We are a regional parcel carrier starting flights to hill villages where a van round takes half a day. We need a six-rotor delivery drone that one person can load and that sets the parcel down unattended.

1. Volume: 60 aircraft a year.
2. Payload: one carton, 320 × 260 × 200 mm, 5 kg in all. Its centre of mass may lie 40 mm off centre in the flight direction.
3. The carton stays level while the aircraft pitches up to 20° either way. After landing it is released without help and falls no more than 150 mm.
4. Mass: 18.4 kg ready to fly without the carton. Take-off mass must stay under the 25 kg legal limit.
5. Endurance: 35 minutes in the air with the full carton, on 2,600 W at 44.4 V.
6. It uses the battery packs we already stock: 22.2 V, 17 Ah, 200 × 64 × 90 mm, 2.1 kg each. If one pack fails, it must still come down under control.
7. With rotors turning it stays inside a 2.6 m square pad. It stands no taller than 500 mm.
8. For the van, one person with one hand tool brings it below 1,250 mm wide.
9. Carton and packs are changed from above without tools.
10. A foot can take 250 N sideways in a bad landing.
11. It flies in light rain. Water must not gather on packs or electronics.
12. A person handling it on the ground can make motors and servos dead with one action.
13. A motor unit can be changed in the field without soldering.
14. Cost: 9,000 euros each, without packs.
15. The maker is a small machining and sheet-metal shop. It has no composite workshop, and the tooling budget is a few thousand euros for the whole aircraft.

# The design

**What the carton and the clock demand**

I size for 24.9 kg, just under the legal limit: 244 N of lift, or 41 N a rotor. Peak lift for climb and gusts is about twice that, 84 N a rotor.

Energy comes first. 2,600 W for 0.58 h is 1,510 Wh, and one pack holds 22.2 × 17 = 377 Wh, so I need four. Two packs would save 4.2 kg, but the lighter aircraft would still stay up only about 23 minutes.

Power then sets the propellers. A 710 mm disc has 0.396 m², and 41 N through it costs 264 W at the ideal, 1.6 kW for six. So blades, motors and controllers together must reach 61 per cent efficiency. Hover power rises as the diameter falls, so 600 mm propellers would need about 3.1 kW. I take bought 28 × 9.2 inch folding propellers.

**Six rotors around an open middle**

The rotors stand at (±700, ±400) and (0, ±800) mm. The nearest pair is 800 mm apart, which leaves 90 mm between blade tips.

Six radial arms could reach these same points. They would meet exactly where the carton has to pass, and each would carry 84 N × 0.8 m = 67 N m at its root. Two parallel rails, 800 mm apart, leave the middle open. They carry four rotors, and only the two middle ones need outriggers. Two cross tubes, 185 mm ahead of and behind the centre, join the rails outside the bay.

**One tube for the whole frame**

Carbon tube can be bought and would be lighter, but the shop has no composite workshop to cut and drill it in, and the cost aim favours aluminium. Rails, cross tubes and outriggers are all 6061-T6 tube, 25 × 1.5 mm. In flight, the rail is bent hardest at the locating hole under a tee: 84 N × 515 mm = 43 N m on about 540 mm³ gives 80 MPa, before the local peak at the hole's rim. In a bad landing, 250 N along the rail at a foot makes 63 N m there, or 116 MPa on the same terms. A 20 mm tube of the same wall would bend twice as far.

The fittings are 6061-T6, milled from blocks. At 60 aircraft a year they don't repay casting tools. Tees clamp on the rails, and one motor mount serves all six places, so the shop makes 360 alike.

**Getting through the van door**

Each outrigger folds along its rail, the right one rearward and the left one forward, about a vertical 6 mm steel pin. A plug-in arm would need its power contacts parted every trip. Folded, with the blades lying along the rails, the motors' outer edges are 1,097 mm apart.

Spread, the arm brings 84 N × 0.32 m = 27 N m to the joint face, which bears 16 mm above the pin's middle. That is 1.7 kN of pull, shared by the pin and a captive M6 screw on the other side of the tube. A spring plunger is the second lock, and the only one when the arm is folded.

**A cradle that hangs level**

The carton sits in a sheet cradle on two stub shafts in 688 bearings. The pivot is 30 mm above the carton's centre, so the load hangs stable. With its mass 40 mm off centre and the carton pushed 6 mm aside in the cradle, it asks 49 N × 46 mm = 2.3 N m in steady flight. Speeding up at 20° of pitch adds 49 N × tan 20° × 30 mm = 0.5 N m. Friction and the cradle's own weight come on top. The servo is rated at 3 N m and peaks at 5. A link joins its 16 mm horn to a 24 mm crank on the cradle, so it can sit beside the pivot and turns the cradle with half as much torque again.

With the carton pushed against one end of its 6 mm play, its upper corner still clears the rear cross tube by about 5 mm on the way to 25°.

**Letting go 110 mm above the ground**

A winch adds mass that I don't have. Full doors don't fit either: the hinges are 127 mm above the ground, and two half doors would each hang 175 mm. So two short flaps reach 43 mm inward from their hinges and hold the carton by 28 mm at each end.

A flap carries 25 N. At its tip that makes 1.1 N m, or 95 N in the link. When shut, the servo horn stands 8° past dead centre against a stop screw, so the carton's weight presses it onto the stop. Opening needs about 0.2 N m of the servo's 2 N m rating.

**Packs beside the bay, electronics at the ends**

Packs in the nose or tail would put 8.4 kg far from the lift centre. Two lie on each side of the bay, strapped to folded 1 mm aluminium trays between the bay wall and the rail. Each side's pair is in series and feeds its own power board and three motors. A fused tie joins the boards.

The nose deck carries the flight controller, modem, beacon and camera. The rear bulkhead carries the satellite receiver, radio and range sensor, under the tail. A latching two-pole switch on the hood's crown opens both main switches.

**Shells without expensive moulds**

Injection moulds for shells about 800 mm wide would take many times the tooling budget. Hood, cover, belly and tail are vacuum formed from ASA with a 1.2 mm wall. Each must therefore leave its mould in one direction, and is trimmed and drilled afterwards. The tail is formed in two halves, joined along its widest line. Lips on the two bulkheads seal the seams and drain to the rails. The cover has four captive thumb screws.

Sheet parts are laser cut from 5052-H32, and their bends have an inner radius of one thickness. Small brackets are PA12, sintered from powder, which needs no tools.

**Plain legs for a bad landing**

Four 7075-T6 tubes, 12 × 2 mm, are clamped under the rails. 250 N at the ground acts 193 mm from the socket's mouth: 48 N m on 136 mm³ is 355 MPa. That would bend 6061 but not 7075. There are no skids or braces.

**Motors and wiring**

In the hover a motor gives about 1.4 N m at an estimated 2,500 rpm. It is rated at 1.8 and peaks at 3. Its speed controller sits in the mount below it. Power and signal wires run inside the tubes to two plugs there, so a motor unit comes off once its cap, plugs, clamp and locating screw are undone. At the folds the wires pass through a smooth liner and are tied in the outrigger, so folding pulls on no plug.

**Order of assembly**

The side plates, cross tubes and rails are joined first, then bulkheads, legs, trays and nose deck. Outriggers and bench-tested motor units follow, then power boards, rear sensors and tail. The cradle is lowered in whole, and its bearings are pushed on from outside. Belly, hood, propellers, packs and cover come last.

**Check against the brief**

The tie and stop-line changes below are not yet in the model that follows; both hold up its release.

- Volume: not shown. No part needs a hard tool, but 28 milled fittings an aircraft make 1,680 a year, and the shop's hours for them have to be worked out.
- Carton, 5 kg, 40 mm off centre: met in steady flight, 2.3 × 16 / 24 = 1.5 of the servo's 3 N m. Gusts can double the load, and while speeding up at 20° they ask 2 × (2.3 + 0.5) = 5.6 N m at the cradle. With equal cranks that would pass the servo's 5 N m peak; with its 16 mm horn it gives 5.6 × 16 / 24 = 3.7 N m. The price is that it levels a third slower in mid-swing, and two fifths slower at 20°. Gusts, and whether it still keeps up with the pitching, are to be tested.
- Level to 20°: met in pitch, with 25° either way. Roll is not levelled.
- Drop: height met, 110 of 150 mm on level ground. Release without help: met, with 0.2 of each flap servo's 2 N m. Free passage is to be tested. With the nose 10° downhill, a carton pushed fully forward reaches 136 / cos 10° + 140 × tan 10° = 163 mm ahead of the pivot at the belly's height, so the belly is cut back to 165 mm. An edge at 137 mm would clear it by 1 mm on level ground and catch it on a 1° slope.
- Ready mass 18.4 kg: missed. My estimate is 19.9 kg, the price of aluminium and ASA. I see no cheap way to lose 1.5 kg. Will the buyer accept it, with take-off under 25 kg?
- Take-off under 25 kg: estimated at 24.9 kg, to be weighed. There is no room for additions.
- 35 minutes at 2,600 W: reached only by emptying the packs. With a fifth kept in reserve it is 28 minutes, so I count it as missed in service. The hover power is to be tested. More packs would pass 25 kg, so I ask the buyer: are 28 minutes enough?
- Stocked packs: met, the stops take lengths of 195 to 207 mm, and two 64 mm packs lie side by side on 156 mm of tray. Descent on one side's packs: missed as drawn, and to be tested. The tie must feed three motors at about 10 A each, which is its 30 A fuse rating, so there is nothing left for climbing. It needs larger fuses, sockets and wires, and their added mass must be saved elsewhere. Gusts at twice the lift take 2.8 times the hover's 59 A, or 165 A, from a live pair whose packs are fused at 100 A. So on one pair the flight controller must cap the draw at 90 A, which isn't in the model yet and would still give (90 / 59)^(2/3) = 1.3 times the hover's lift. The tie's fuses, sockets and wires have to be worked out for half of that, 45 A.
- Pad: met, 2,310 × 2,110 mm over the blades on 2,600 mm square. Height: met, 440 of 500 mm.
- Van width: met, 1,097 of 1,250 mm, with one hexagon key.
- Carton and packs without tools: met. Thumb screws, straps and plugs open by hand, and the cradle is 12 mm larger than the carton each way.
- 250 N at a foot: the leg holds to about 340 N. A push across the rail turns the clamp with 250 N × 250 mm = 63 N m, which takes 5 kN of friction on the rail. The tee next to it must hold nearly as much. Whether the clamp's two M5 screws and the tee's two M4 screws can give that without crushing the 1.5 mm wall has to be worked out, then tested.
- Light rain: to be tested. The motors have open vents, and the bay is open below. Drains for the trays and a coating for the boards have to be worked out first.
- Stop switch: missed as drawn. With its wires whole, one push makes motors and servos dead. It works by closing contacts, so a broken wire stops no rotor in flight, but it also disables the switch, unseen until someone presses it. Turning rotors are stopped by radio. A resistor across each pole must show the power boards a broken wire, so that they refuse to switch on; the boards' circuit for this has to be worked out. Once on they must ignore it, as they can't tell ground from flight; if the switch's ring then stays lit when pressed, the packs must be unplugged.
- Motor change without soldering: met, each unit parts at two plugs.
- Aircraft cost and tooling: not costed. Stock tube, formed shells and the shared motor mount serve it, but 9,000 euros without packs, and a few thousand for tooling, must be checked against quotes before release.

design.py (build123d, millimetres) builds the pieces and their assembly, and ends with product, the parts list, where each made piece names the folder of its shop programs. Its other words: bodies: what moves as one, the first standing still; joins: how the copies of a body hold; joints: a tree, each at 0 in the pose drawn; after: joints that move first; loose: taken away before the rest moves; stops: copies that meet at the end of a range; loops: pins that close a linkage; order: each copy with the way it comes from, and how far; show: about six seconds of the product at work; in_place: wound, tied or threaded where it sits; carries: the load of its use; yearly: how many are made in a year; spec: the ratings, loads, sizes and flows of such a product; drives: what moves each axis; tools: tool points with their payload; balances: it walks, flies, swims or balances; harnesses: wires and cables with their ends, holds and runs, cut to length. Part 1 of 4:

FILE: design.py
"""Six-rotor delivery drone with a levelled cargo cradle. The nose points to -x; its left side is -y."""
import math
from bisect import bisect
from functools import cache
from itertools import accumulate

from build123d import *


# Rotor pattern and tubes
ROTOR_X, RAIL_Y, MIDDLE_Y, RAIL_Z = 700, 400, 800, 250
TUBE_D, TUBE_WALL = 25, 1.5
CLAMP_BORE, BOND_BORE = 25.1, 25.2
CROSS_X = 185  # cross tubes ahead of and behind the bay
WIRE_HOLE_X, WIRE_HOLE_D, LINER_T, LINER_RIM, FEED_D = 135, 13, 1, 1.5, 7.9
M3_CLEAR, M4_CLEAR, M5_CLEAR, RIVET_HOLE, CLINCH_HOLE, PILOT = 3.4, 4.5, 5.5, 3.1, 4.2, 2.3
LEAD_IN, THREAD_DEPTH = 0.5, 7

# Tees and pinch clamps
BLOCK = 32
SOCKET_D, SOCKET_FROM, TEE_SHOULDER, TEE_REACH = 30, 16, 22, 60
EAR_REACH, EAR_HALF, EAR_SCREW, EAR_BLEND, SLIT = 27, 6.5, 22.5, 5.5, 1.5
PINCH_PITCH, SAW_D, SAW_Y = 16, 50, 34.5
CORNER = 12.5  # screw holes in the corners of a block
CORNER_BLOCK_T, CORNER_THREAD = 12, 6

# Junctions and folds
FOLD_Y, FOLD_PIN_X, LOCK_X, FOLD_ANGLE = 80, 25, -25, 90
SLEEVE_HALF, NECK_HALF, FORK_T, TONGUE_T = 26, 14, 16, 13
LUG_R, FORK_GAP, TONGUE_H, FITTING_R = 7, 16, 15.8, 8
FOLD_SOCKET_L, FOLD_SEAT, WIRE_BORE, BUSH_HOLE, LINER_R = 48, 4, 22, 16, 6.5
FOLD_PIN_D, FOLD_BUSH_D = 6, 8
LOCK_L, LOCK_THREAD, LOCK_WASHER_T, RETAINER_D, RETAINER_T, LOCK_INSERT = 25, 11, 1.8, 9, 1.2, (10, 12)
CATCH_R, CATCH_D, CATCH_HOLE, CATCH_LAND, CATCH_STROKE = 12, 4, 4.3, 4.5, 4.5
JUNCTION_PIN_X, SOCKET_PIN_Y, ANCHOR_WAIST = 22, 28, -6

# Cover fastening
COVER_SCREW_L, COVER_INSERT, FERRULE_D, FERRULE_H = 4.2, (5, 4.5), 5.5, 7
PEG_D, PEG_H, PEG_HOLE = 6, 9, 7

# Motor pods
CUP_D, CUP_WALL, CUP_ROOF = 70, 2, 4
MOUNT_SHOULDER, MOUNT_REACH, MOUNT_PIN_X, MOUNT_PINCH_X, MOUNT_NECK_D = 38, 76, 48, 64, 31.2
MOTOR_D, MOTOR_H, MOTOR_PCD, MOTOR_HOLE_ANGLES = 87, 30, 40, (30, 150, 210, 330)
CAP_SCREW_R, CAP_SCREW_ANGLES, CAP_T = 31, (55, 235), 2
ESC_SIZE, ESC_HOLE_Y, ESC_EAR_T = (24, 42, 9), 25, 1.5
ESC_SOCKETS, ESC_SOCKET_Z, ESC_PULSE_Y = (12, 36, 22), -17, 15
PHASE_SLOT_X, MOUNT_WIRE_BORE = 26, 20

# Propellers, 28 x 9.2 inch, bought paired and balanced
PROP_D, PROP_PITCH, PROP_PCD, PROP_PILOT = 710, 234, 23, 10
BLADE_PIVOT, PIVOT_HOLE, ROOT_R, ROOT_HALF, ROOT_END, ROOT_T, WASHER_T = 30, 6, 12, 12.5, 13, 6, 0.8
HUB_W, HUB_EAR_R, HUB_EAR_T, HUB_PLATE_T, PIVOT_WASHER_T = 28, 9, 3.5, 2.5, 1.6
HUB_H = HUB_EAR_T + ROOT_T + 2 * WASHER_T
# radius, chord, thickness, share of the pitch angle
BLADE_ROWS = [(38, 23, 5.4, 0), (48, 25, 5.4, 0), (62, 37, 5.3, 0.3), (80, 55, 5.2, 0.7), (105, 67, 5, 1), (140, 64, 4.6, 1),
              (190, 56, 4, 1), (250, 46, 3.2, 1), (310, 35, 2.4, 1), (340, 28, 2, 1), (PROP_D / 2, 17, 1.6, 1)]
# x, y, heading of the tube, sense (1: anticlockwise from above), angle of the blades
ROTORS = [(-ROTOR_X, -RAIL_Y, 180, 1, -52), (0, -MIDDLE_Y, -90, -1, -40), (ROTOR_X, -RAIL_Y, 0, 1, -15),
          (ROTOR_X, RAIL_Y, 0, -1, 59), (0, MIDDLE_Y, 90, 1, -2), (-ROTOR_X, RAIL_Y, 180, -1, -82)]

LEG_X, LEG_RAKE, LEG_D, LEG_WALL, LEG_SEAT, LEG_SOCKET, LEG_SOCKET_D = 275, 6, 12, 2, 18, 58, 18
LEG_CLAMP_W, LEG_CAP_W, LEG_OFFSET, LEG_SCREW_Y, LEG_BORE, LEG_BOLT_Z = 24, 14, 3.5, 17.5, 12.1, 30
SADDLE_EAR, CAP_EAR, CAP_SEAT_W, CLAMP_GAP = 10, 7, 9.2, 1
FOOT_R, FOOT_H = 13, 22
FOOT_DROP = (RAIL_Z - FOOT_R) / math.cos(math.radians(LEG_RAKE))

SHEET, PLATE_T, BEND_K = 1, 1.5, 0.38
BULKHEAD_X = CROSS_X + BLOCK / 2
SIDE_Y, SIDE_TOP, TRAY_Z, TRAY_EDGE_Y, TRAY_SLOPE, TRAY_WALL, LIP = 200, 286, 198, 358, 54, 47, 14
FLOOR_Z = TRAY_Z + SHEET
LIP_RIVET_Z = TRAY_Z + 9
SIDE_RIVETS_X, END_RIVETS_Y, DECK_SCREWS_Y = (-180, -60, 60, 180), (268, 335), (-175, -90, 90, 175)
RIB_Y, RIB_FLANGE, RIB_TIP_X, RIB_DEPTHS = 60, 16, -370, (60, 12)
RIB_SCREWS_Z, RIB_RIVETS_X = (237.5, 212.5), (-222, -258, -294, -360)
GROMMET_HOLE = 14
GROMMET_Z, LINK_Y, TRUNK_Y = 292, 240, -180
FRONT_GROMMETS = [(y, GROMMET_Z) for y in (-LINK_Y, TRUNK_Y, LINK_Y)]
REAR_GROMMET, SIDE_GROMMET, DECK_GROMMET = (TRUNK_Y, GROMMET_Z), (-CROSS_X, 276), (-352, 80)

WALL, SEAM, SEAM_BEAD, FLANGE_PLAY = 1.2, 0.5, 0.6, 0.05
RIM_Z, CANOPY_FOOT, BELLY_HEAD = RAIL_Z + BLOCK / 2, 250, 276
SEAM_X = BULKHEAD_X + SHEET + SEAM
BOW_X, BOW_R, FLANGE_Y, COVER_Y, COVER_ROOT_R = -447, 60, 400, 408, 2
FLANGE_SCREWS_Y, FLANGE_SCREW_INSET, BOW_SCREW_X = (105, 238, 372), 5, -432
# x, half width, height of the crown and fullness of the upper side
CANOPY_ROWS = [(-432, 14, 258, 2), (-418, 42, 277, 2), (-390, 78, 300, 1.8), (-350, 138, 326, 1.6), (-300, 218, 353, 1.5),
               (-250, 300, 376, 1.5), (-204, 376, 393, 1.6), (-160, 391, 406, 1.85), (-80, 391, 424, 2.05), (10, 391, 437, 1.9),
               (110, 390, 440, 1.5), (SEAM_X, 383, 434, 1.2), (260, 376, 430, 1.1)]
# x, half width, y and z of the crease, y and z of the chine
BELLY_ROWS = [(-426, 12, 8, 272, 4, 269), (-414, 34, 24, 254, 12, 240), (-390, 68, 50, 232, 26, 188), (-350, 132, 74, 212, 46, 128),
              (-300, 215, 94, 200, 68, 107), (-250, 298, 112, 193, 88, 103), (-204, 374, 126, 189, 104, 101),
              (-160, 420, 138, 186, 116, 100), (-110, 450, 148, 184, 126, 100)]
BELLY_TRIM = [(-SEAM_X, 165), (-180, 150), (-165, 122), (-150, 113)]  # the bay's front edge, clear of a carton dropped 10 degrees downhill
# x, half width, height of the widest line, crown, keel, fullness above and below
TAIL_ROWS = [(185, 398, 247, 435, 122, 1.15, 1.4), (SEAM_X, 383, 250, 434, 138, 1.2, 1.4), (228, 352, 260, 432, 166, 1.2, 1.4),
             (300, 210, 322, 427, 258, 1.35, 1.5), (350, 108, 370, 423, 328, 1.7, 1.8), (378, 52, 395, 419, 370, 2, 2),
             (388, 28, 403, 415, 390, 2, 2), (392, 12, 405, 410, 400, 2, 2)]
# y and z of the screw, and the way to the skin, for the lugs that are bonded into the tail
TAIL_LUGS = {"top": (0, 416, 90), "keel": (0, 170, -90), "left": (-280, 323, 125), "right": (280, 323, 55)}
EDGE_INSET, SEAL_GRIP, SEAL_T, SEAL_LIP, SEAL_PRESS = 8, 5, 1, 10, 0.2
LUG_BOSS, LUG_PAD = 11, 12
TAIL_VENT_X, RANGE_X, RANGE_Z, WINDOW_D = 342, 252, 222, 22

# Cradle, about its pivot
BAY_X, PIVOT_Z, TILT, SWING = 15, 240, 5, 25
CARTON, CARTON_DROP, CARTON_ROOM = (260, 320, 200), 130, 6  # parcel size 80
CRADLE_X, CRADLE_Y = CARTON[0] / 2 + CARTON_ROOM, CARTON[1] / 2 + CARTON_ROOM
CRADLE_FACE = CRADLE_Y + PLATE_T
CRADLE_LOW, CRADLE_HIGH, BAND_Z, BAND_H, BAND_LIP = -126, 38, -58, 64, 19
FLARE, FLARE_L, PEAK_HALF = 30, 18, 30  # lead the carton in from 14 aside
STUB_D, STUB_FLANGE_D, DRIVE_FLANGE_D, STUB_FLANGE_T, STUB_PCD, BEARING_Y = 8, 28, 60, 5, 20, 188
BEARING_OD, BEARING_W = 16, 5  # 688
STUB_THREAD, STUB_WASHER_T = (4, 11), 1  # a screw and washer on its end keep each stub in its bearing
HOUSING_D, HOUSING_FLANGE_D, HOUSING_FLANGE_T, HOUSING_PCD = 21, 40, 3, 32
TRIAD = (30, 150, 270)

# Flaps; shut, each horn hangs 8 degrees past dead centre, where the load presses it on its stop screw
FLAP_Y, FLAP_Z, FLAP_T, FLAP_HALF, FLAP_TIP_Y, FLAP_BACK = CRADLE_FACE + 7.5, -113, 2, 125, 132, 19
CRANK_R, CRANK_ANGLE, FLAP_ANGLE = 16, -35, 90
PIN_D, PIN_PLAY, LINK_W, LINK_T, SIDE_PLAY, HORN_STOP_L = 4, 0.05, 9, 3, 0.3, 10
FLAP_SERVO_Y, FLAP_SERVO_Z, FLAP_HORN = CRADLE_Y + HORN_STOP_L + LINK_W / 2, -66, 13
CRANK_PIN = (FLAP_Y + CRANK_R * math.cos(math.radians(CRANK_ANGLE)), FLAP_Z + CRANK_R * math.sin(math.radians(CRANK_ANGLE)))
HORN_PIN = (FLAP_SERVO_Y, FLAP_SERVO_Z - FLAP_HORN)
FLAP_LINK = math.dist(CRANK_PIN, HORN_PIN)
LEVEL_REACH, LEVEL_CRANK, LEVEL_HORN = 135, 24, 16  # from pivot to servo; the cradle's crank and the servo's
HINGE_BLOCK_T, HINGE_SCREW_PITCH, HINGE_FACE_X = 10, 16, FLAP_HALF - FLAP_T - SIDE_PLAY

# Standard-size servo: case 40 x 20, holes 48 x 10
SERVO_CASE, SERVO_OFFSET, SERVO_HOLES = (40, 20, 36), 10, (48, 10)
SERVO_TAB_Z, SERVO_TAB_T, HORN_Z, HORN_T = -10, 2.5, 4, 2
FLAP_SERVO_X = FLAP_HALF - HORN_Z - HORN_T
BRACKET_SCREW_X, BRACKET_SCREW_PITCH = 96, 50
BAND_RIVET_X, BAND_RIVET_PITCH = FLAP_HALF - HORN_T / 2, 2 * (BAND_Z - HORN_PIN[1])  # the stop screw takes the first rivet's place

# Packs, boards and avionics
PACK, PACK_X, PACK_PITCH, POD_Y, MAT_T = (200, 64, 90), 22, 65, 281, 2
STRAP_W, STRAP_T, STRAP_PITCH, STOP_W, STOP_SCREW_PITCH, STOP_TRAVEL = 20, 1.5, 110, 8, 80, 6
POWER_BOARD, POWER_X, POWER_HOLES, POWER_OVERHANG, STANDOFF_H, BOARD_T = (100, 140), -129, (66, 130), 24, 8, 1.6
CONTROLLER, CONTROLLER_X, CONTROLLER_HOLES, DAMPER_H = (64, 84), -262, (54, 74), 8
MODEM, MODEM_AT = (56, 44, 18), (-268, 125)
BEACON, BEACON_AT = (34, 30, 12), (-285, -125)
CAMERA_X, CAMERA_Z, CAMERA_DIP, CAMERA_SIZE, CAMERA_FOOT_X = -366, 212, 30, 22, -338
GNSS_X, GNSS_Z, GNSS_D, GNSS_H = 240, 375, 52, 16
RADIO, RADIO_AT = (16, 44, 32), (-250, 246)
WHIP_SWEEP, WHIP_DIP, WHIP_L = 35, 40, 112
RECEIVER_AT, SWITCH_X, GASKET_T = (152, -338), -240, 1
ARM_SCREW_PITCH, ARM_SCREW_DROP = 24, 12
PANEL_THREAD, PANEL_HOLE, SMA_D, SMA_REACH, TIE_MOUNT_H = 12, 12.3, 6.35, 13, 4

UP, DOWN, ACROSS = (0, 0, 1), (0, 0, -1), (0, 1, 0)
ON_BASE, HANGING = (Align.CENTER, Align.CENTER, Align.MIN), (Align.CENTER, Align.CENTER, Align.MAX)
SIDES = (-1, 1)


def polar(r, angle):
    return r * math.cos(math.radians(angle)), r * math.sin(math.radians(angle))


MOTOR_HOLES = [polar(MOTOR_PCD / 2, a) for a in MOTOR_HOLE_ANGLES]
PROP_HOLES = [polar(PROP_PCD / 2, 45 + 90 * k) for k in range(4)]
CAP_HOLES = [polar(CAP_SCREW_R, a) for a in CAP_SCREW_ANGLES]
SERVO_SCREWS = [(SERVO_OFFSET + a * SERVO_HOLES[0] / 2, b * SERVO_HOLES[1] / 2) for a in SIDES for b in SIDES]
CORNER_BLOCK_Y = SIDE_Y + PLATE_T + CORNER_BLOCK_T / 2
BULKHEAD_SCREWS = [(s * y, RAIL_Z + z) for s in SIDES for y, z in ((CORNER_BLOCK_Y, CORNER), (CORNER_BLOCK_Y, -CORNER), (RAIL_Y - CORNER, -CORNER))]
BOW_SLOPE = (-SEAM_X - BOW_X) / FLANGE_Y
FLANGE_SCREWS = [(BOW_X + BOW_SLOPE * y + FLANGE_SCREW_INSET * math.hypot(1, BOW_SLOPE), s * y) for s in SIDES for y in FLANGE_SCREWS_Y] + [(BOW_SCREW_X, 0)]
DECK_SCREW_Z = RIM_Z - 9
RIB_SCREWS = [(s * RIB_Y, z) for s in SIDES for z in RIB_SCREWS_Z]
RIB_RIVETS = [(x, s * RIB_Y) for s in SIDES for x in RIB_RIVETS_X]
COVER_SCREWS = [(a * CROSS_X, s * (RAIL_Y - CORNER)) for s in SIDES for a in SIDES]
PEG_HOLES = [(s * x, s * RAIL_Y) for s in SIDES for x in (JUNCTION_PIN_X, -CROSS_X, CROSS_X)]
CATCH_HOLES = [(FOLD_PIN_X + x, y) for s in SIDES for x, y in [polar(CATCH_R, s * FOLD_ANGLE / 2)]]
BELLY_RIM_Z = RIM_Z - SHEET
TAIL_FACE_X = BULKHEAD_X + SHEET
CAMERA_WAY = Vector(-polar(1, CAMERA_DIP)[0], 0, -polar(1, CAMERA_DIP)[1])
WHIP_WAY = Vector(*polar(polar(1, WHIP_DIP)[0], WHIP_SWEEP), -polar(1, WHIP_DIP)[1])
WHIP_ROOT = Vector(TAIL_FACE_X + RADIO[0] / 2, RADIO_AT[0], RADIO_AT[1] - RADIO[2] / 2 - 5)
RANGE_ARM_Z = RANGE_Z + 38
SHELF_SCREWS = [(s * ARM_SCREW_PITCH / 2, z) for z in (GNSS_Z - ARM_SCREW_DROP, RANGE_ARM_Z + ARM_SCREW_DROP) for s in SIDES]


# ---------------------------------------------------------------- skin

def smooth(rows, count):
    """Rows at even steps, on curves that pass through the given ones and never overshoot them."""
    steps = [math.dist(a, b) for a, b in zip(rows, rows[1:])]
    rates = [[(v - u) / h for u, v in zip(a, b)] for a, b, h in zip(rows, rows[1:], steps)]
    inner = [[2 * p * q / (p + q) if p * q > 0 else 0 for p, q in zip(a, b)] for a, b in zip(rates, rates[1:])]
    slopes, run, out = [rates[0], *inner, rates[-1]], [0, *accumulate(steps)], []
    for i in range(count):
        s = run[-1] * i / (count - 1)
        k = min(bisect(run, s), len(steps)) - 1
        t, h = (s - run[k]) / steps[k], steps[k]
        out.append([(1 + 2 * t) * (1 - t) ** 2 * a + t * (1 - t) ** 2 * h * p + t * t * (3 - 2 * t) * b + t * t * (t - 1) * h * q
                    for a, b, p, q in zip(rows[k], rows[k + 1], slopes[k], slopes[k + 1])])
    return out


def arch(half, foot, crown, fullness, count=24):
    """Points (y, z) from +y over the crown to -y; fullness 1 gives a parabola and 2 an ellipse."""
    spread = [0.6 * math.cos(k * math.pi / count) + 0.4 * (1 - 2 * k / count) for k in range(count + 1)]
    return [(half * u, foot + (crown - foot) * max(1 - u * u, 0) ** (1 / fullness)) for u in spread]


def hull_frame(half, crease_y, crease_z, chine_y, keel_z):
    """Points (y, z) of one frame of the belly, from -y under the keel to +y, with its corners rounded."""
    bilge = (half - 0.14 * (half - crease_y), BELLY_HEAD - 0.55 * (BELLY_HEAD - crease_z))
    wing = (crease_y + 0.25 * (half - crease_y), crease_z + 0.12 * (BELLY_HEAD - crease_z))
    side = [Vector(p) for p in ((half, BELLY_HEAD), bilge, wing, (crease_y, crease_z), (chine_y, keel_z), (chine_y / 3, keel_z))]
    line = [Vector(-p.X, p.Y) for p in side] + side[::-1]
    for _ in range(2):
        line = [line[0], *(a + (b - a) * t for a, b in zip(line, line[1:]) for t in (0.25, 0.75)), line[-1]]
        del line[1], line[-2]
    return [(p.X, p.Y) for p in line]


def lofted(frames, wall, closed=False):
    """A solid along X through frames (x, points); with a wall, the room that this wall leaves inside."""
    grid = [[Vector(x, y, z) for y, z in points] for x, points in frames]
    wires, last = [], len(grid) - 1
    for i, ring in enumerate(grid):
        points, n = [], len(ring)
        for j, p in enumerate(ring):
            across = ring[(j + 1) % n] - ring[j - 1] if closed else ring[min(j + 1, n - 1)] - ring[max(j - 1, 0)]
            along = grid[min(i + 1, last)][j] - grid[max(i - 1, 0)][j]
            q = p + along.cross(across).normalized() * wall
            points.append(Vector(p.X + {0: -wall if closed else wall, last: -wall}[i], q.Y, q.Z) if i in (0, last) else q)
        curve = Edge.make_spline(points, periodic=closed, parameters=list(range(n + closed)))
        wires.append(Wire([curve] if closed else [curve, Edge.make_line(points[-1], points[0])]))
    return Solid.make_loft(wires)


@cache
def canopy_body(wall=0):
    return lofted([(x, arch(half, CANOPY_FOOT, crown, n)) for x, half, crown, n in smooth(CANOPY_ROWS, 34)], wall)


@cache
def belly_body(wall=0):
    return lofted([(x, hull_frame(*sizes)) for x, *sizes in smooth(BELLY_ROWS, 24)], wall)


def tail_frame(half, mid, crown, keel, above, below):
    """Points (y, z) round the tail, from its crown."""
    ring = arch(half, mid, crown, above, 16)[:-1] + arch(half, mid, keel, below, 16)[:0:-1]
    return ring[8:] + ring[:8]


@cache
def tail_body(wall=0):
    return lofted([(x, tail_frame(*sizes)) for x, *sizes in smooth(TAIL_ROWS, 30)], wall, closed=True)


def bow_outline():
    """The nose's flange in plan."""
    with BuildSketch() as plan:
        Polygon((BOW_X, 0), (-SEAM_X, -FLANGE_Y), (-SEAM_X, FLANGE_Y), align=None)
        fillet(plan.vertices().sort_by(Axis.X)[0], BOW_R)
        fillet(plan.vertices().group_by(Axis.X)[-1], 6)
    return plan.sketch


def belly_outline():
    """The belly's trim line in plan: the flange, and the keel that runs on under the bulkhead."""
    with BuildSketch() as plan:
        add(bow_outline())
        Polygon(*[(x, -y) for x, y in BELLY_TRIM], *BELLY_TRIM[::-1], align=None)
        fillet([v for v in plan.vertices() if v.X > -SEAM_X - 1 and abs(v.Y) < SIDE_Y], 12)
    return plan.sketch


def flange_root(shell, z):
    """The edge over which the sheet is drawn from the flange."""
    return [e for e in shell.edges().filter_by(GeomType.BSPLINE) if all(abs((e @ t).Z - z) < 0.01 for t in (0, 0.5, 1))]


def meets(body, start, toward):
    """Where a line from inside leaves the body, and the body's normal there."""
    return max(body.find_intersection_points(Axis(start, toward)), key=lambda hit: hit[0].dot(Vector(toward)))


@cache
def switch_seat():
    """On the hood's crown, in sight and above the rotors."""
    point, normal = meets(canopy_body(), (SWITCH_X, 0, RIM_Z), UP)
    return Plane(point, x_dir=ACROSS, z_dir=normal)


def make_hood():
    with BuildPart() as hood:
        add(canopy_body())
        split(bisect_by=Plane.XY.offset(RIM_Z))
        split(bisect_by=Plane.YZ.offset(-SEAM_X), keep=Keep.BOTTOM)
        with BuildSketch(Plane.XY.offset(RIM_Z)):
            add(bow_outline())
            with Locations(*FLANGE_SCREWS):
                Circle(M3_CLEAR / 2, mode=Mode.SUBTRACT)
        extrude(amount=WALL)
        add(canopy_body(WALL), mode=Mode.SUBTRACT)
        chamfer(flange_root(hood, RIM_Z), 0.8)
        with Locations(switch_seat()):
            Cylinder(PANEL_HOLE / 2, 10, mode=Mode.SUBTRACT)
    return hood.part


def make_top_cover():
    """A captive screw holds each corner down, and a peg in the middle of each flange keeps the arch spread."""
    with BuildPart() as cover:
        add(canopy_body())
        with Locations((0, 0, RIM_Z)):
            Box(2 * (SEAM_X - 2 * SEAM), 2 * FLANGE_Y, RAIL_Z, align=ON_BASE, mode=Mode.INTERSECT)
            Box(2 * (SEAM_X - 2 * SEAM), 2 * COVER_Y, WALL, align=ON_BASE)
        fillet(flange_root(cover, RIM_Z + WALL), COVER_ROOT_R)
        add(canopy_body(WALL), mode=Mode.SUBTRACT)
        fillet(flange_root(cover, RIM_Z), COVER_ROOT_R + WALL)
        with BuildSketch(Plane.XY.offset(RIM_Z)):
            add(holes(COVER_SCREWS, FERRULE_D))
            add(holes(PEG_HOLES, PEG_HOLE))
        extrude(amount=2 * WALL, both=True, mode=Mode.SUBTRACT)
    return cover.part


def make_belly():
    with BuildPart() as belly:
        with BuildSketch(Plane.XY.offset(BELLY_RIM_Z)) as plan:
            add(belly_outline())
        extrude(amount=-RAIL_Z)
        add(belly_body(), mode=Mode.INTERSECT)
        extrude(plan.sketch, amount=-WALL)
        add(belly_body(WALL), mode=Mode.SUBTRACT)
        fillet(flange_root(belly, BELLY_RIM_Z), 2)
        with Locations(*[(x, y, BELLY_RIM_Z) for x, y in FLANGE_SCREWS]):
            Hole(M3_CLEAR / 2, 2 * WALL)
        with Locations(Plane((CAMERA_X, 0, CAMERA_Z), z_dir=CAMERA_WAY)):  # camera window
            Cylinder(WINDOW_D / 2, 60, align=ON_BASE, mode=Mode.SUBTRACT)
    return belly.part


def tail_outside():
    """With the seam that runs along its widest line."""
    line = Edge.make_spline([Vector(x, half, mid) for x, half, mid, *_ in smooth(TAIL_ROWS, 30)[:-1]])
    with BuildPart() as body:
        with BuildSketch(Plane(line @ 0, z_dir=line % 0)):
            Circle(SEAM_BEAD)
        sweep(path=line)
        mirror(about=Plane.XZ)
        add(tail_body())
    return body.part


def make_tail():
    with BuildPart() as tail:
        add(tail_outside())
        split(bisect_by=Plane.YZ.offset(SEAM_X))
        add(tail_body(WALL), mode=Mode.SUBTRACT)
        with Locations((RANGE_X, 0, RANGE_Z)):
            Cylinder(WINDOW_D / 2, 60, align=HANGING, mode=Mode.SUBTRACT)
        with Locations((TAIL_VENT_X, 0, GNSS_Z)):
            Cylinder(GROMMET_HOLE / 2, 90, align=HANGING, mode=Mode.SUBTRACT)
        with Locations(Plane(WHIP_ROOT, z_dir=WHIP_WAY)):
            Cylinder(GROMMET_HOLE / 2, 60, align=ON_BASE, mode=Mode.SUBTRACT)
    return tail.part


# ---------------------------------------------------------------- propellers

def aerofoil(radius, chord, thickness, share):
    """One section of an anticlockwise blade, about its pivot: the leading edge is toward +y, the trailing edge 0.8 thick."""
    angle = share * math.degrees(math.atan(PROP_PITCH / (2 * math.pi * radius)))
    points = []
    for k in range(-8, 9):
        u = 1 - math.cos(k * math.pi / 16)
        half = math.copysign(1.3 * (thickness - 0.3) * math.sqrt(u) * (1 - u) + 0.4 * u, k)
        camber = share * thickness * u * (1 - u)
        points.append(Vector(radius - BLADE_PIVOT, 6 + chord * (0.24 - u), camber + half).rotate(Axis.X, angle))
    return Wire([Edge.make_spline(points, parameters=list(range(17))), Edge.make_line(points[-1], points[0])])


def make_blade_ccw():
    with BuildPart() as blade:
        with BuildSketch():
            Circle(ROOT_R)
            Polygon((0, -ROOT_R + 1), (3, -ROOT_HALF), (ROOT_END, -ROOT_HALF), (ROOT_END, ROOT_HALF), (3, ROOT_HALF),
                    (0, ROOT_R - 1), align=None)
        extrude(amount=ROOT_T / 2, both=True)
        add(Solid.make_loft([aerofoil(*row) for row in smooth(BLADE_ROWS, 30)]))
        Hole(PIVOT_HOLE / 2 + 0.05)
    return blade.part


def make_blade_cw():
    with BuildPart() as blade:
        add(make_blade_ccw())
        mirror(about=Plane.XZ, mode=Mode.REPLACE)
    return blade.part


def hub_outline():
    with BuildSketch() as plan:
        half = BLADE_PIVOT - ROOT_HALF
        with BuildLine():
            shoulder = Line((0, HUB_W / 2), (half, HUB_W / 2))
            eye = CenterArc((BLADE_PIVOT, 0), HUB_EAR_R, 0, 180, mode=Mode.PRIVATE)
            flank = Line(shoulder @ 1, touch((BLADE_PIVOT, 0), HUB_EAR_R, (half, HUB_W / 2), -1))
            RadiusArc(flank @ 1, eye @ 0, HUB_EAR_R)
            mirror(about=Plane.XZ)
            mirror(about=Plane.YZ)
        make_face()
    return plan.sketch


def touch(centre, r, point, turn):
    """Where a line from the point touches the circle; turn 1 takes the place anticlockwise from the point."""
    way = Vector(point) - Vector(centre)
    x, y = polar(r, math.degrees(math.atan2(way.Y, way.X) + turn * math.acos(r / way.length)))
    return centre[0] + x, centre[1] + y


def make_hub():
    with BuildPart() as hub:
        extrude(hub_outline(), amount=HUB_H, dir=UP)
        with Locations(*[(s * (BLADE_PIVOT - ROOT_HALF + HUB_W / 2), 0, HUB_EAR_T) for s in SIDES]):
            Box(HUB_W, HUB_W, HUB_H, align=ON_BASE, mode=Mode.SUBTRACT)
        Hole(PROP_PILOT / 2)
        with Locations(*PROP_HOLES):
            Hole(M3_CLEAR / 2)
        with GridLocations(2 * BLADE_PIVOT, 0, 2, 1):
            Hole(PIVOT_HOLE / 2)
    return hub.part


def hub_plate_blank():
    with BuildSketch() as blank:
        add(hub_outline())
        Circle(PROP_PILOT / 2, mode=Mode.SUBTRACT)
        add(holes(PROP_HOLES, M3_CLEAR), mode=Mode.SUBTRACT)
        add(holes([(s * BLADE_PIVOT, 0) for s in SIDES], PIVOT_HOLE + 0.1), mode=Mode.SUBTRACT)
    return blank.sketch


def make_hub_plate():
    with BuildPart() as plate:
        extrude(hub_plate_blank(), amount=HUB_PLATE_T, dir=UP)
    return plate.part


# ---------------------------------------------------------------- tubes and their fittings

RAIL_HALF = ROTOR_X - MOUNT_SHOULDER
RAIL_PINS_X = [JUNCTION_PIN_X, *(s * x for s in SIDES for x in (CROSS_X, LEG_X, ROTOR_X - MOUNT_PIN_X))]
CROSS_HALF = RAIL_Y - SOCKET_FROM
CROSS_PINS_X = [s * x for s in SIDES for x in (RIB_Y, CORNER_BLOCK_Y)]
OUTRIGGER_L = MIDDLE_Y - MOUNT_SHOULDER - RAIL_Y - FOLD_Y - FOLD_SEAT
OUTRIGGER_PINS_X = [MOUNT_SHOULDER - MOUNT_PIN_X, SOCKET_PIN_Y - FOLD_SEAT - OUTRIGGER_L]
LEG_L = round(FOOT_DROP) - LEG_SEAT
LEG_AXIS = Pos(LEG_OFFSET, 0) * Rot(Y=LEG_RAKE)
PIN_HOLE = 3.1


def holes(points, d):
    with BuildSketch() as circles:
        with Locations(*points):
            Circle(d / 2)
    return circles.sketch


def lead_in(d, size=LEAD_IN):
    """The cone that chamfers the mouth of a bore at z = 0."""
    return Solid.make_cone(d / 2 - 1, d / 2 + size, size + 1, Plane.XY.offset(-size - 1))


def make_rail():
    with BuildPart() as rail:
        with BuildSketch(Plane.YZ):
            Circle(TUBE_D / 2)
            Circle(TUBE_D / 2 - TUBE_WALL, mode=Mode.SUBTRACT)
        extrude(amount=RAIL_HALF, both=True)
        with Locations(*[(x, 0, 0) for x in RAIL_PINS_X]):  # the tips of M3 screws clock the fittings
            Cylinder(PIN_HOLE / 2, TUBE_D, align=ON_BASE, mode=Mode.SUBTRACT)
        with Locations(*[Plane((s * WIRE_HOLE_X, 0, 0), z_dir=(0, -1, 0)) for s in SIDES]):
            Cylinder(WIRE_HOLE_D / 2, TUBE_D, align=ON_BASE, mode=Mode.SUBTRACT)
        with Locations(Plane.XZ):
            Cylinder(BUSH_HOLE / 2, 2 * TUBE_D, mode=Mode.SUBTRACT)
    return rail.part


def make_cross_tube():
    with BuildPart() as tube:
        with BuildSketch(Plane.YZ):
            Circle(TUBE_D / 2)
            Circle(TUBE_D / 2 - TUBE_WALL, mode=Mode.SUBTRACT)
        extrude(amount=CROSS_HALF, both=True)
        with Locations(*[(x, 0, 0) for x in CROSS_PINS_X]):  # the tips of M3 screws place the blocks
            Cylinder(PIN_HOLE / 2, TUBE_D, align=ON_BASE, mode=Mode.SUBTRACT)
    return tube.part


def make_outrigger():
    with BuildPart() as tube:
        with BuildSketch(Plane.YZ):
            Circle(TUBE_D / 2)
            Circle(TUBE_D / 2 - TUBE_WALL, mode=Mode.SUBTRACT)
        extrude(amount=-OUTRIGGER_L)
        with Locations(*[(x, 0, 0) for x in OUTRIGGER_PINS_X]):  # in one line, they set the motor upright
            Cylinder(PIN_HOLE / 2, TUBE_D, align=ON_BASE, mode=Mode.SUBTRACT)
    return tube.part


def make_leg():
    """Yields at 65 N m, 340 N sideways at the foot, before its clamp or the rail does; one bolt frees it."""
    with BuildPart() as leg:
        with BuildSketch():
            Circle(LEG_D / 2)
            Circle(LEG_D / 2 - LEG_WALL, mode=Mode.SUBTRACT)
        extrude(amount=-LEG_L)
        with Locations(Plane((0, 0, LEG_SEAT - LEG_BOLT_Z), z_dir=ACROSS)):
            Hole(PIN_HOLE / 2)
    return leg.part


def clamp_outline(d):
    """A ring with a pair of ears toward +x."""
    with BuildSketch() as outline:
        Circle(d / 2)
        Rectangle(EAR_REACH, 2 * EAR_HALF, align=(Align.MIN, Align.CENTER))
        fillet([v for v in outline.vertices() if 0 < v.X < d / 2], EAR_BLEND)
        fillet(outline.vertices().group_by(Axis.X)[-1], 1)
    return outline.sketch


def tee_outline():
    with BuildSketch() as outline:
        add(clamp_outline(BLOCK))
        Rectangle(TEE_SHOULDER, BLOCK, align=(Align.MAX, Align.CENTER))
    return outline.sketch


def pinch_holes():
    """Two M4 screws: clear in the upper ear, tapped in the lower."""
    with BuildPart() as bores:
        with Locations((0, EAR_SCREW, 0)), GridLocations(PINCH_PITCH, 0, 2, 1):
            Cylinder(M4_CLEAR / 2, BLOCK, align=ON_BASE)
            Cylinder(2, BLOCK, align=HANGING)
    return bores.part


def make_tee():
    with BuildPart() as tee:
        extrude(Plane.YZ * tee_outline(), amount=BLOCK / 2, both=True)
        with Locations(Plane.XZ.offset(TEE_REACH)):
            Cylinder(SOCKET_D / 2, TEE_REACH - TEE_SHOULDER, align=HANGING)
            Cylinder(BOND_BORE / 2, TEE_REACH - SOCKET_FROM, align=HANGING, mode=Mode.SUBTRACT)
            add(lead_in(BOND_BORE), mode=Mode.SUBTRACT)
        with Locations(*[Plane((s * BLOCK / 2, 0, 0), z_dir=(s, 0, 0)) for s in SIDES]):
            Hole(CLAMP_BORE / 2)
            add(lead_in(CLAMP_BORE), mode=Mode.SUBTRACT)
        with Locations(*[Plane((s * BLOCK / 2, -CORNER, -CORNER), z_dir=(s, 0, 0)) for s in SIDES]):
            add(blind_thread(3, THREAD_DEPTH), mode=Mode.SUBTRACT)
        with Locations((0, EAR_REACH / 2, 0)):
            Box(BLOCK, EAR_REACH, SLIT, mode=Mode.SUBTRACT)
        add(pinch_holes(), mode=Mode.SUBTRACT)
        Cylinder(1.5, BLOCK, align=ON_BASE, mode=Mode.SUBTRACT)
        with Locations((0, -CORNER, BLOCK / 2)):
            add(blind_thread(*COVER_INSERT), mode=Mode.SUBTRACT)
    return tee.part


PITCH = {3: 0.5, 4: 0.7, 5: 0.8, 6: 1, 10: 1.5}


def blind_thread(d, depth):
    """A tapped hole down from z = 0, drilled three pitches deeper."""
    with BuildPart() as hole:
        Cylinder(d / 2, depth, align=HANGING)
        Cylinder((d - PITCH[d]) / 2, depth + 3 * PITCH[d], align=HANGING)
    return hole.part


def make_corner_block():
    with BuildPart() as block:
        Box(BLOCK, BLOCK, CORNER_BLOCK_T)
        Hole(BOND_BORE / 2)
        with Locations(*[Plane((0, 0, s * CORNER_BLOCK_T / 2), z_dir=(0, 0, s)) for s in SIDES]):
            add(lead_in(BOND_BORE), mode=Mode.SUBTRACT)
        with Locations(*[(-CORNER, s * CORNER) for s in SIDES]):
            Hole(1.5)
        with Locations(*[Plane((BLOCK / 2, s * CORNER, 0), z_dir=(1, 0, 0)) for s in SIDES]):
            add(blind_thread(3, CORNER_THREAD), mode=Mode.SUBTRACT)
        with Locations(Plane.YZ):
            Cylinder(1.5, BLOCK, align=HANGING, mode=Mode.SUBTRACT)
    return block.part


NOSE_BLOCK_DROP = RAIL_Z - RIB_SCREWS_Z[1] + 6


def nose_block_outline():
    half = BLOCK / 2
    with BuildSketch() as outline:
        Polygon((half, half), (-half, half), (-half, -half / 2), (half - 11, -NOSE_BLOCK_DROP), (half, -NOSE_BLOCK_DROP), align=None)
        fillet(outline.vertices().group_by(Axis.X)[0], 10)
    return outline.sketch


def make_nose_block():
    """Takes a nose rib's moment into the front cross tube."""
    with BuildPart() as block:
        extrude(nose_block_outline(), amount=CORNER_BLOCK_T / 2, both=True)
        Hole(BOND_BORE / 2)
        with Locations(*[Plane((0, 0, s * CORNER_BLOCK_T / 2), z_dir=(0, 0, s)) for s in SIDES]):
            add(lead_in(BOND_BORE), mode=Mode.SUBTRACT)
        with Locations(*[Plane((BLOCK / 2, z - RAIL_Z, 0), z_dir=(1, 0, 0)) for z in RIB_SCREWS_Z]):
            add(blind_thread(3, THREAD_DEPTH), mode=Mode.SUBTRACT)
        with Locations(Plane.YZ):
            Cylinder(1.5, BLOCK, align=HANGING, mode=Mode.SUBTRACT)
    return block.part


LOCK_EAR_X = LOCK_X - 9
CATCH_X, CATCH_Y = CATCH_HOLES[0]
FORK_END_X, FORK_FLOOR_X = round(CATCH_X + 7), 2 * FOLD_PIN_X - CATCH_X - CATCH_LAND
NECK_BLEND, FORK_R, TONGUE_BLEND = 10, 5.5, 3.2


def junction_outline(lug_blend=1.6):
    with BuildSketch() as plan:
        Rectangle(2 * SLEEVE_HALF, BLOCK)
        Rectangle(2 * NECK_HALF, FOLD_Y, align=(Align.CENTER, Align.MIN))
        with Locations((LOCK_EAR_X, FOLD_Y)):
            Rectangle(FORK_END_X - LOCK_EAR_X, FORK_T, align=(Align.MIN, Align.MAX))
        with Locations((FOLD_PIN_X, FOLD_Y)):
            Circle(LUG_R)
            Rectangle(FORK_END_X - FOLD_PIN_X, LUG_R, align=Align.MIN)
        fillet(plan.vertices().sort_by_distance((FORK_END_X, FOLD_Y + LUG_R))[0], CATCH_R)
        fillet([v for v in plan.vertices() if abs(abs(v.X) - NECK_HALF) < 0.01], NECK_BLEND)
        fillet(plan.vertices().sort_by_distance((FOLD_PIN_X - LUG_R, FOLD_Y))[0], lug_blend)
    return plan.sketch


def fork_slot():
    """Room for the tongue; its floor stops the fold."""
    with BuildSketch(Plane.YZ.offset(FORK_FLOOR_X)) as slot:
        with Locations((FOLD_Y, 0)):
            RectangleRounded(2 * (CATCH_R + CATCH_LAND + FORK_R), FORK_GAP, FORK_R)
    return slot.sketch


def make_junction():
    with BuildPart() as junction:
        extrude(junction_outline(), amount=BLOCK / 2, both=True)
        rims = [e for e in junction.edges() if abs(e.center().Z) > BLOCK / 2 - 0.01]
        fillet([e for e in rims if abs(e.center().Y) > 1 and e.center().Y < FOLD_Y - FORK_T + 0.01], FITTING_R)
        with Locations(*[Plane((s * SLEEVE_HALF, 0, 0), z_dir=(s, 0, 0)) for s in SIDES]):
            Hole(BOND_BORE / 2)
        with Locations(Plane.YZ.offset(SLEEVE_HALF)):
            add(lead_in(BOND_BORE), mode=Mode.SUBTRACT)
        with Locations(Plane((0, FOLD_Y, 0), x_dir=(1, 0, 0), z_dir=(0, 1, 0))):
            Hole(WIRE_BORE / 2, FOLD_Y - BLOCK / 2)
            Hole(BUSH_HOLE / 2)
            add(lead_in(WIRE_BORE), mode=Mode.SUBTRACT)
            with Locations((LOCK_X, 0)):
                Hole(LOCK_INSERT[0] / 2, LOCK_INSERT[1])
                Hole((LOCK_INSERT[0] - PITCH[LOCK_INSERT[0]]) / 2, FORK_T + 2)
        extrude(fork_slot(), amount=BLOCK, dir=(1, 0, 0), mode=Mode.SUBTRACT)
        with Locations((FOLD_PIN_X, FOLD_Y)):
            Hole(FOLD_PIN_D / 2)
        with Locations((JUNCTION_PIN_X, 0)):
            Cylinder(1.5, BLOCK, align=ON_BASE, mode=Mode.SUBTRACT)
        with Locations((CATCH_X, FOLD_Y + CATCH_Y)):
            Cylinder(3, BLOCK, align=HANGING, mode=Mode.SUBTRACT)
    return junction.part


def fold_socket_outline(blend=TONGUE_BLEND):
    """In plan: the lock's ear, and the tongue with the sector on which the catch rides."""
    pin, (spread, folded_up) = Vector(FOLD_PIN_X, 0), map(Vector, CATCH_HOLES)
    flank = Vector(polar(1, -FOLD_ANGLE / 2 - math.degrees(math.acos((LUG_R - CATCH_LAND) / CATCH_R))))
    rim = [pin + (hole - pin) * (1 + CATCH_LAND / CATCH_R) for hole in (spread, folded_up)]
    with BuildSketch() as plan:
        with BuildLine():
            eye = RadiusArc(pin - (LUG_R, 0), pin + flank * LUG_R, -LUG_R)
            Line(eye @ 1, spread + flank * CATCH_LAND)
            RadiusArc(spread + flank * CATCH_LAND, rim[0], -CATCH_LAND)
            top = (FOLD_PIN_X + math.sqrt((CATCH_R + CATCH_LAND) ** 2 - TONGUE_T ** 2), TONGUE_T)
            ThreePointArc(rim[0], rim[1], top)
            Polyline(top, (LOCK_EAR_X, TONGUE_T), (LOCK_EAR_X, 0), eye @ 0)
        make_face()
        fillet(plan.vertices().sort_by_distance(eye @ 0)[0], blend)
    return plan.sketch


def make_fold_socket():
    with BuildPart() as socket:
        extrude(fold_socket_outline(), amount=TONGUE_H / 2, both=True)
        Box(BLOCK, TONGUE_T, BLOCK, align=(Align.CENTER, Align.MIN, Align.CENTER))
        with Locations(Plane((0, FOLD_SOCKET_L, 0), z_dir=(0, 1, 0))):
            Cylinder(SOCKET_D / 2, FOLD_SOCKET_L - TONGUE_T, align=HANGING)
            Hole(BOND_BORE / 2, FOLD_SOCKET_L - FOLD_SEAT)
            Hole(WIRE_BORE / 2)
            add(lead_in(BOND_BORE), mode=Mode.SUBTRACT)
        with Locations(Plane((LOCK_X, 0, 0), z_dir=(0, 1, 0))):
            Hole(RETAINER_D / 2)
        with Locations((FOLD_PIN_X, 0, 0)):
            Hole(FOLD_BUSH_D / 2)
        with Locations(*CATCH_HOLES):
            Hole(CATCH_HOLE / 2)
        with Locations((0, SOCKET_PIN_Y)):
            Cylinder(1.5, BLOCK, align=ON_BASE, mode=Mode.SUBTRACT)
    return socket.part


def half_section(profile):
    """A turned piece's half section from (radius, z) corners."""
    with BuildSketch(Plane.XZ) as section:
        Polygon(*profile, align=None)
    return section.sketch


def pin_profile(d, grip, head_d, head_t, groove_d, groove_w):
    """A headed pin along +z from the underside of its head, with a groove for an E-clip."""
    r, end = (d - PIN_PLAY) / 2, grip + groove_w + 1.5
    return [(0, -head_t), (head_d / 2, -head_t), (head_d / 2, 0), (r, 0), (r, grip), (groove_d / 2, grip), (groove_d / 2, grip + groove_w),
            (r, grip + groove_w), (r, end - LEAD_IN), (r - LEAD_IN, end), (0, end)]


LEVEL_SERVO_Y = SIDE_Y + PLATE_T + SERVO_TAB_Z + SERVO_TAB_T
LEVEL_HORN_Y = LEVEL_SERVO_Y - HORN_Z - HORN_T
LEVEL_STUD_L = LEVEL_HORN_Y - LINK_T - 2 * SIDE_PLAY - CRADLE_FACE - STUB_FLANGE_T
STUB_L = BEARING_Y - CRADLE_FACE
STUB_END = STUB_L + BEARING_W + SIDE_PLAY
HOUSING_L = SIDE_Y + PLATE_T - BEARING_Y
FOLD_PIN = pin_profile(FOLD_PIN_D, BLOCK + 0.2, 10, 2, 5, 0.8)
FLAP_PIN = pin_profile(PIN_D, FLAP_T + HINGE_BLOCK_T + 2 * SIDE_PLAY, 7, 1.5, 3.2, 0.7)
LINK_PIN = pin_profile(PIN_D, HORN_T + LINK_T + 2 * SIDE_PLAY, 7, 1.5, 3.2, 0.7)
LEVEL_STUD = pin_profile(PIN_D, LINK_T + 2 * SIDE_PLAY, 10, LEVEL_STUD_L, 3.2, 0.7)
BUSH_R = FOLD_BUSH_D / 2 + 0.015  # 0.03 tight
FOLD_BUSH = [(FOLD_PIN_D / 2, 0), (BUSH_R, 0), (BUSH_R, TONGUE_H - 0.3), (BUSH_R - 0.3, TONGUE_H), (FOLD_PIN_D / 2, TONGUE_H)]
SLEEVE_R, SLEEVE_BORE, SLEEVE_L = (PIVOT_HOLE - PIN_PLAY) / 2, 4.1, HUB_H + HUB_PLATE_T - 0.4
PIVOT_SLEEVE = [(SLEEVE_BORE / 2, 0), (SLEEVE_R, 0), (SLEEVE_R, SLEEVE_L - 0.3), (SLEEVE_R - 0.3, SLEEVE_L), (SLEEVE_BORE / 2, SLEEVE_L)]
HOUSING_OUTSIDE = [(HOUSING_FLANGE_D / 2, -HOUSING_FLANGE_T), (HOUSING_FLANGE_D / 2, 0), (HOUSING_D / 2, 0),
                   (HOUSING_D / 2, HOUSING_L - LEAD_IN), (HOUSING_D / 2 - LEAD_IN, HOUSING_L)]
SEAT_R = BEARING_OD / 2 - 0.005  # N7
HOUSING_INSIDE = [(SEAT_R + LEAD_IN, HOUSING_L), (SEAT_R, HOUSING_L - LEAD_IN), (SEAT_R, HOUSING_L - BEARING_W),
                  (7, HOUSING_L - BEARING_W), (7, -HOUSING_FLANGE_T)]


def make_fold_pin():
    with BuildPart() as pin:
        revolve(half_section(FOLD_PIN))
    return pin.part


def make_fold_bush():
    with BuildPart() as bush:
        revolve(half_section(FOLD_BUSH))
    return bush.part


def make_pivot_sleeve():
    """Takes the blade's pull of 1450 N at 3600 rpm. It is shorter than the hub is high, so the nut sets the blade's friction."""
    with BuildPart() as sleeve:
        revolve(half_section(PIVOT_SLEEVE))
    return sleeve.part


def make_wire_bush():
    """Lines the way through junction and rail."""
    with BuildPart() as bush:
        Cylinder(BUSH_HOLE / 2 + 1, LINER_RIM, align=ON_BASE)
        Cylinder(BUSH_HOLE / 2 - 0.1, BLOCK, align=HANGING)
        Hole(LINER_R)
        fillet(bush.edges().group_by(Axis.Z)[-1].sort_by(SortBy.RADIUS)[0], LINER_RIM)
    return bush.part


def make_fold_liner():
    """Rounds the junction's mouth, and keeps the feed from buckling as the spreading arm pushes it back."""
    r, length = WIRE_BORE / 2 - 0.1, FOLD_Y - BLOCK / 2 - LEAD_IN
    with BuildPart() as liner:
        revolve(half_section([(0, 0), (r, 0), (r, -8), (LINER_R + 2, -10), (LINER_R + 2, 6 - length), (r, 3 - length), (r, -length), (0, -length)]))
        Hole(LINER_R + 0.5)
        fillet(liner.edges().group_by(Axis.Z)[-1].filter_by(GeomType.CIRCLE).sort_by(SortBy.RADIUS)[0], 3)
    return liner.part


def make_feed_anchor():
    """A cable tie round its waist binds the feed in its slot. The socket's locating screw holds it in the outrigger, so folding pulls on no plug."""
    r, waist = TUBE_D / 2 - TUBE_WALL - 0.3, FEED_D / 2 + 2.5
    with BuildPart() as anchor:
        revolve(half_section([(0, ANCHOR_WAIST - 4), (r, ANCHOR_WAIST - 4), (r, ANCHOR_WAIST - 2), (waist, ANCHOR_WAIST - 2),
                              (waist, ANCHOR_WAIST + 2), (r, ANCHOR_WAIST + 2), (r, 4), (r - 1, 5), (0, 5)]))
        with BuildSketch():
            with Locations((-r, 0)):
                SlotCenterToCenter(2 * r, FEED_D + 0.3)
        extrude(amount=TUBE_D, both=True, mode=Mode.SUBTRACT)
        with Locations(Plane.YZ.offset(r)):
            Hole(M3_CLEAR / 2, 4.5)
    return anchor.part


def mount_outline():
    with BuildSketch() as plan:
        Circle(CUP_D / 2)
        with Locations((-MOUNT_SHOULDER, -BLOCK / 2)):
            Rectangle(MOUNT_SHOULDER, BLOCK / 2 + EAR_REACH + 1, align=Align.MIN)
        fillet(plan.vertices().filter_by_position(Axis.X, 1 - MOUNT_SHOULDER, 0), 7)
    return plan.sketch


def cup_outline(gap=0):
    """The room for the speed controller, with two lobes for the cap's screws."""
    with BuildSketch() as plan:
        Circle(CUP_D / 2 - CUP_WALL - gap)
        for angle in CAP_SCREW_ANGLES:
            with Locations(polar(CUP_D / 2, angle)):
                Circle(7.5 + gap, mode=Mode.SUBTRACT)
        fillet([v for v in plan.vertices() if abs(v.Y) > 1], 6.5 - gap)
    return plan.sketch


def phase_slot():
    with BuildSketch() as plan:
        with Locations((PHASE_SLOT_X, 0)):
            SlotOverall(14, 9, rotation=90)
    return plan.sketch


def make_motor_mount():
    with BuildPart() as mount:
        extrude(mount_outline(), amount=BLOCK / 2, both=True)
        extrude(Plane.YZ.offset(-MOUNT_REACH) * clamp_outline(MOUNT_NECK_D), amount=MOUNT_REACH - MOUNT_SHOULDER)
        extrude(Plane.XY.offset(-BLOCK / 2) * cup_outline(), amount=BLOCK - CUP_ROOF, mode=Mode.SUBTRACT)
        extrude(phase_slot(), amount=BLOCK, mode=Mode.SUBTRACT)
        with Locations(Plane((-MOUNT_REACH, 0, 0), z_dir=(-1, 0, 0))):
            Hole(CLAMP_BORE / 2, MOUNT_REACH - MOUNT_SHOULDER)
            Hole(MOUNT_WIRE_BORE / 2, MOUNT_REACH - PHASE_SLOT_X)
            add(lead_in(CLAMP_BORE), mode=Mode.SUBTRACT)
        with BuildSketch():  # the slit ends in the saw's arc
            with Locations((-MOUNT_PINCH_X - SAW_D / 2, SAW_Y)):
                SlotCenterToCenter(SAW_D, SAW_D)
        extrude(amount=SLIT / 2, both=True, mode=Mode.SUBTRACT)
        with Locations((-MOUNT_PINCH_X, 0, 0)):
            add(pinch_holes(), mode=Mode.SUBTRACT)
        with Locations((-MOUNT_PIN_X, 0, 0)):
            Cylinder(1.5, BLOCK, align=ON_BASE, mode=Mode.SUBTRACT)
        with Locations(*MOTOR_HOLES):  # motor foot: 4 x M4 on 40
            Hole(M4_CLEAR / 2)
        with GridLocations(0, 2 * ESC_HOLE_Y, 1, 2):
            Hole(1.5)
        with Locations(*[Plane((x, y, -BLOCK / 2), z_dir=DOWN) for x, y in CAP_HOLES]):
            add(blind_thread(3, THREAD_DEPTH), mode=Mode.SUBTRACT)
    return mount.part


def make_mount_cap():
    with BuildPart() as cap:
        Cylinder(CUP_D / 2, CAP_T, align=HANGING)
        chamfer(cap.edges().sort_by(Axis.Z)[0], 1)
        extrude(cup_outline(0.4), amount=2)
        with BuildSketch(Plane.XY.offset(WALL - CAP_T)):
            add(cup_outline(2))
        extrude(amount=2 * CAP_T, mode=Mode.SUBTRACT)
        with Locations(*CAP_HOLES, (-CUP_D / 4, 0)):  # screws, and a drain
            Hole(M3_CLEAR / 2)
    return cap.part


def half_clamp_outline(flank):
    """Half a clamp across the rail, toward +y, from the corners of one flank."""
    side = [(LEG_SCREW_Y + 4.5, CLAMP_GAP / 2), *flank]
    with BuildSketch() as outline:
        Polygon(*side, *[(-x, y) for x, y in side[::-1]], align=None)
        Circle(TUBE_D / 2, mode=Mode.SUBTRACT)
    return outline.sketch


def saddle_outline():
    """With the stem from which the leg's socket is cut."""
    stem = LEG_SOCKET_D / 2 + 0.5
    with BuildSketch(Plane((0, 0, 0), (0, -1, 0), (1, 0, 0))) as outline:
        add(half_clamp_outline([(LEG_SCREW_Y + 4.5, SADDLE_EAR), (stem, SADDLE_EAR), (stem, LEG_SOCKET + 2)]))
        fillet([v for v in outline.vertices() if abs(v.Y - SADDLE_EAR) < 0.01 and abs(v.X) < LEG_SCREW_Y], EAR_BLEND)
    return outline.sketch


def leg_cap_outline():
    with BuildSketch(Plane.YZ) as outline:
        add(half_clamp_outline([(LEG_SCREW_Y + 4.5, CAP_EAR), (6, BLOCK / 2)]))
        fillet(outline.vertices().group_by(Axis.Y)[-1], 8)
    return outline.sketch

def make_leg_clamp():
    with BuildPart() as clamp:
        extrude(saddle_outline(), amount=LEG_CLAMP_W / 2, both=True)
        split(bisect_by=Plane(LEG_AXIS).offset(-LEG_SEAT))
        with Locations(Plane(LEG_AXIS).offset(-LEG_SOCKET).reverse()):
            Cylinder(LEG_SOCKET_D / 2, LEG_SOCKET - LEG_SEAT, align=HANGING)
            Hole(LEG_BORE / 2, LEG_SOCKET - LEG_SEAT)
            add(lead_in(LEG_BORE), mode=Mode.SUBTRACT)
        with Locations(LEG_AXIS * Location(Plane((0, 0, -LEG_BOLT_Z), z_dir=ACROSS))):
            Hole(PIN_HOLE / 2)
        with GridLocations(0, 2 * LEG_SCREW_Y, 1, 2):
            Hole(2.5)
    return clamp.part


def make_leg_cap():
    with BuildPart() as cap:
        extrude(leg_cap_outline(), amount=LEG_CAP_W / 2, both=True)
        with Locations((0, 0, CAP_EAR)), GridLocations(0, 2 * LEG_SCREW_Y, 1, 2):
            Hole(M5_CLEAR / 2)
            Box(LEG_CAP_W, CAP_SEAT_W, BLOCK, align=ON_BASE, mode=Mode.SUBTRACT)
        Hole(1.5)
    return cap.part


# ---------------------------------------------------------------- centre frame

def allowance(angle, t):
    """The flat length of a bend whose inner radius is one thickness."""
    return math.radians(abs(angle)) * t * (1 + BEND_K)


def folded(blank, t, folds):
    """The blank, bent along each (start, end, angle), up if the angle is positive; the flange lies to the right of its line."""
    frames = [(Plane((Vector(a) + Vector(b)) / 2, x_dir=Vector(b) - Vector(a)), math.dist(a, b), angle) for a, b, angle in folds]
    with BuildSketch() as flats:
        add(blank)
        for frame, span, angle in frames:
            with Locations(frame):
                Rectangle(span, allowance(angle, t), mode=Mode.SUBTRACT)
    *flanges, base = flats.faces().sort_by(SortBy.AREA)
    with BuildPart() as sheet:
        extrude(base, amount=t, dir=UP)
        for frame, span, angle in frames:
            flat = allowance(angle, t)
            axis = Axis(frame.from_local_coords((0, flat / 2, 2 * t if angle > 0 else -t)), frame.x_dir * -angle)
            edge = Plane(frame.from_local_coords((0, flat / 2, t / 2)), frame.x_dir, -frame.y_dir)
            revolve(Face.make_rect(span, t, edge), axis, abs(angle))
            flange = min(flanges, key=lambda f: f.distance_to(frame.origin))
            add(Solid.extrude(flange, (0, 0, t)).translate(frame.y_dir * flat).rotate(axis, abs(angle)))
    return sheet.part


def bend_line(face, t):
    """Where in the flat a square bend lies whose flange has its outer face there."""
    return face - 2 * t + allowance(90, t) / 2


def up_flange(face, height, t):
    """Where in the flat a point of that flange lies, at a height over the sheet's underside."""
    return face + height - 4 * t + allowance(90, t)


def side_plate_blank():
    with BuildSketch() as blank:
        with Locations((0, TRAY_Z)):
            RectangleRounded(2 * BULKHEAD_X - 1, SIDE_TOP - TRAY_Z, 3, align=(Align.CENTER, Align.MIN))
        add(holes([(s * CROSS_X, RAIL_Z) for s in SIDES], TUBE_D + 0.5), mode=Mode.SUBTRACT)
        add(holes([(s * (CROSS_X - CORNER), RAIL_Z + u * CORNER) for s in SIDES for u in SIDES], M3_CLEAR), mode=Mode.SUBTRACT)
        add(holes([(x, LIP_RIVET_Z) for x in SIDE_RIVETS_X], RIVET_HOLE), mode=Mode.SUBTRACT)
        add(holes([SIDE_GROMMET], GROMMET_HOLE), mode=Mode.SUBTRACT)
        add(holes([(-125, 247), (-37, 247), (68, 247), (112, 247)], 36), mode=Mode.SUBTRACT)  # lightening
        with Locations((BAY_X, PIVOT_Z)):
            Circle(HOUSING_D / 2 + 0.15, mode=Mode.SUBTRACT)
            add(holes([polar(HOUSING_PCD / 2, a) for a in TRIAD], CLINCH_HOLE), mode=Mode.SUBTRACT)
        with Locations(Location((BAY_X + LEVEL_REACH, PIVOT_Z), 90)):
            add(servo_cutout(M3_CLEAR), mode=Mode.SUBTRACT)
    return blank.sketch


def servo_cutout(screw_hole):
    with BuildSketch() as cutout:
        with Locations((SERVO_OFFSET, 0)):
            Rectangle(SERVO_CASE[0] + 0.6, SERVO_CASE[1] + 0.6)
        add(holes(SERVO_SCREWS, screw_hole))
    return cutout.sketch


def make_side_plate():
    with BuildPart() as plate:
        extrude(side_plate_blank(), amount=PLATE_T)
    return plate.part


@cache
def canopy_line(x):
    """The canopy's outside (y, z) at x."""
    _, half, crown, fullness = min(smooth(CANOPY_ROWS, 2000), key=lambda row: abs(row[0] - x))
    return Edge.make_spline([Vector(p) for p in arch(half, CANOPY_FOOT, crown, fullness)])


def under_canopy(x, inset, foot):
    """The canopy's section (y, z) at x, drawn in from its outside and cut off at a height."""
    line = canopy_line(x)
    points = [line @ (k / 32) + (line % (k / 32)).rotate(Axis.Z, 90) * inset for k in range(33)]
    with BuildSketch() as section:
        with BuildLine():
            for k in range(0, 32, 2):
                ThreePointArc(points[k:k + 3])
            Line(points[-1], points[0])
        make_face()
        with Locations((0, foot)):
            Rectangle(2 * RAIL_Y, RAIL_Z, align=(Align.CENTER, Align.MAX), mode=Mode.SUBTRACT)
    return section.sketch
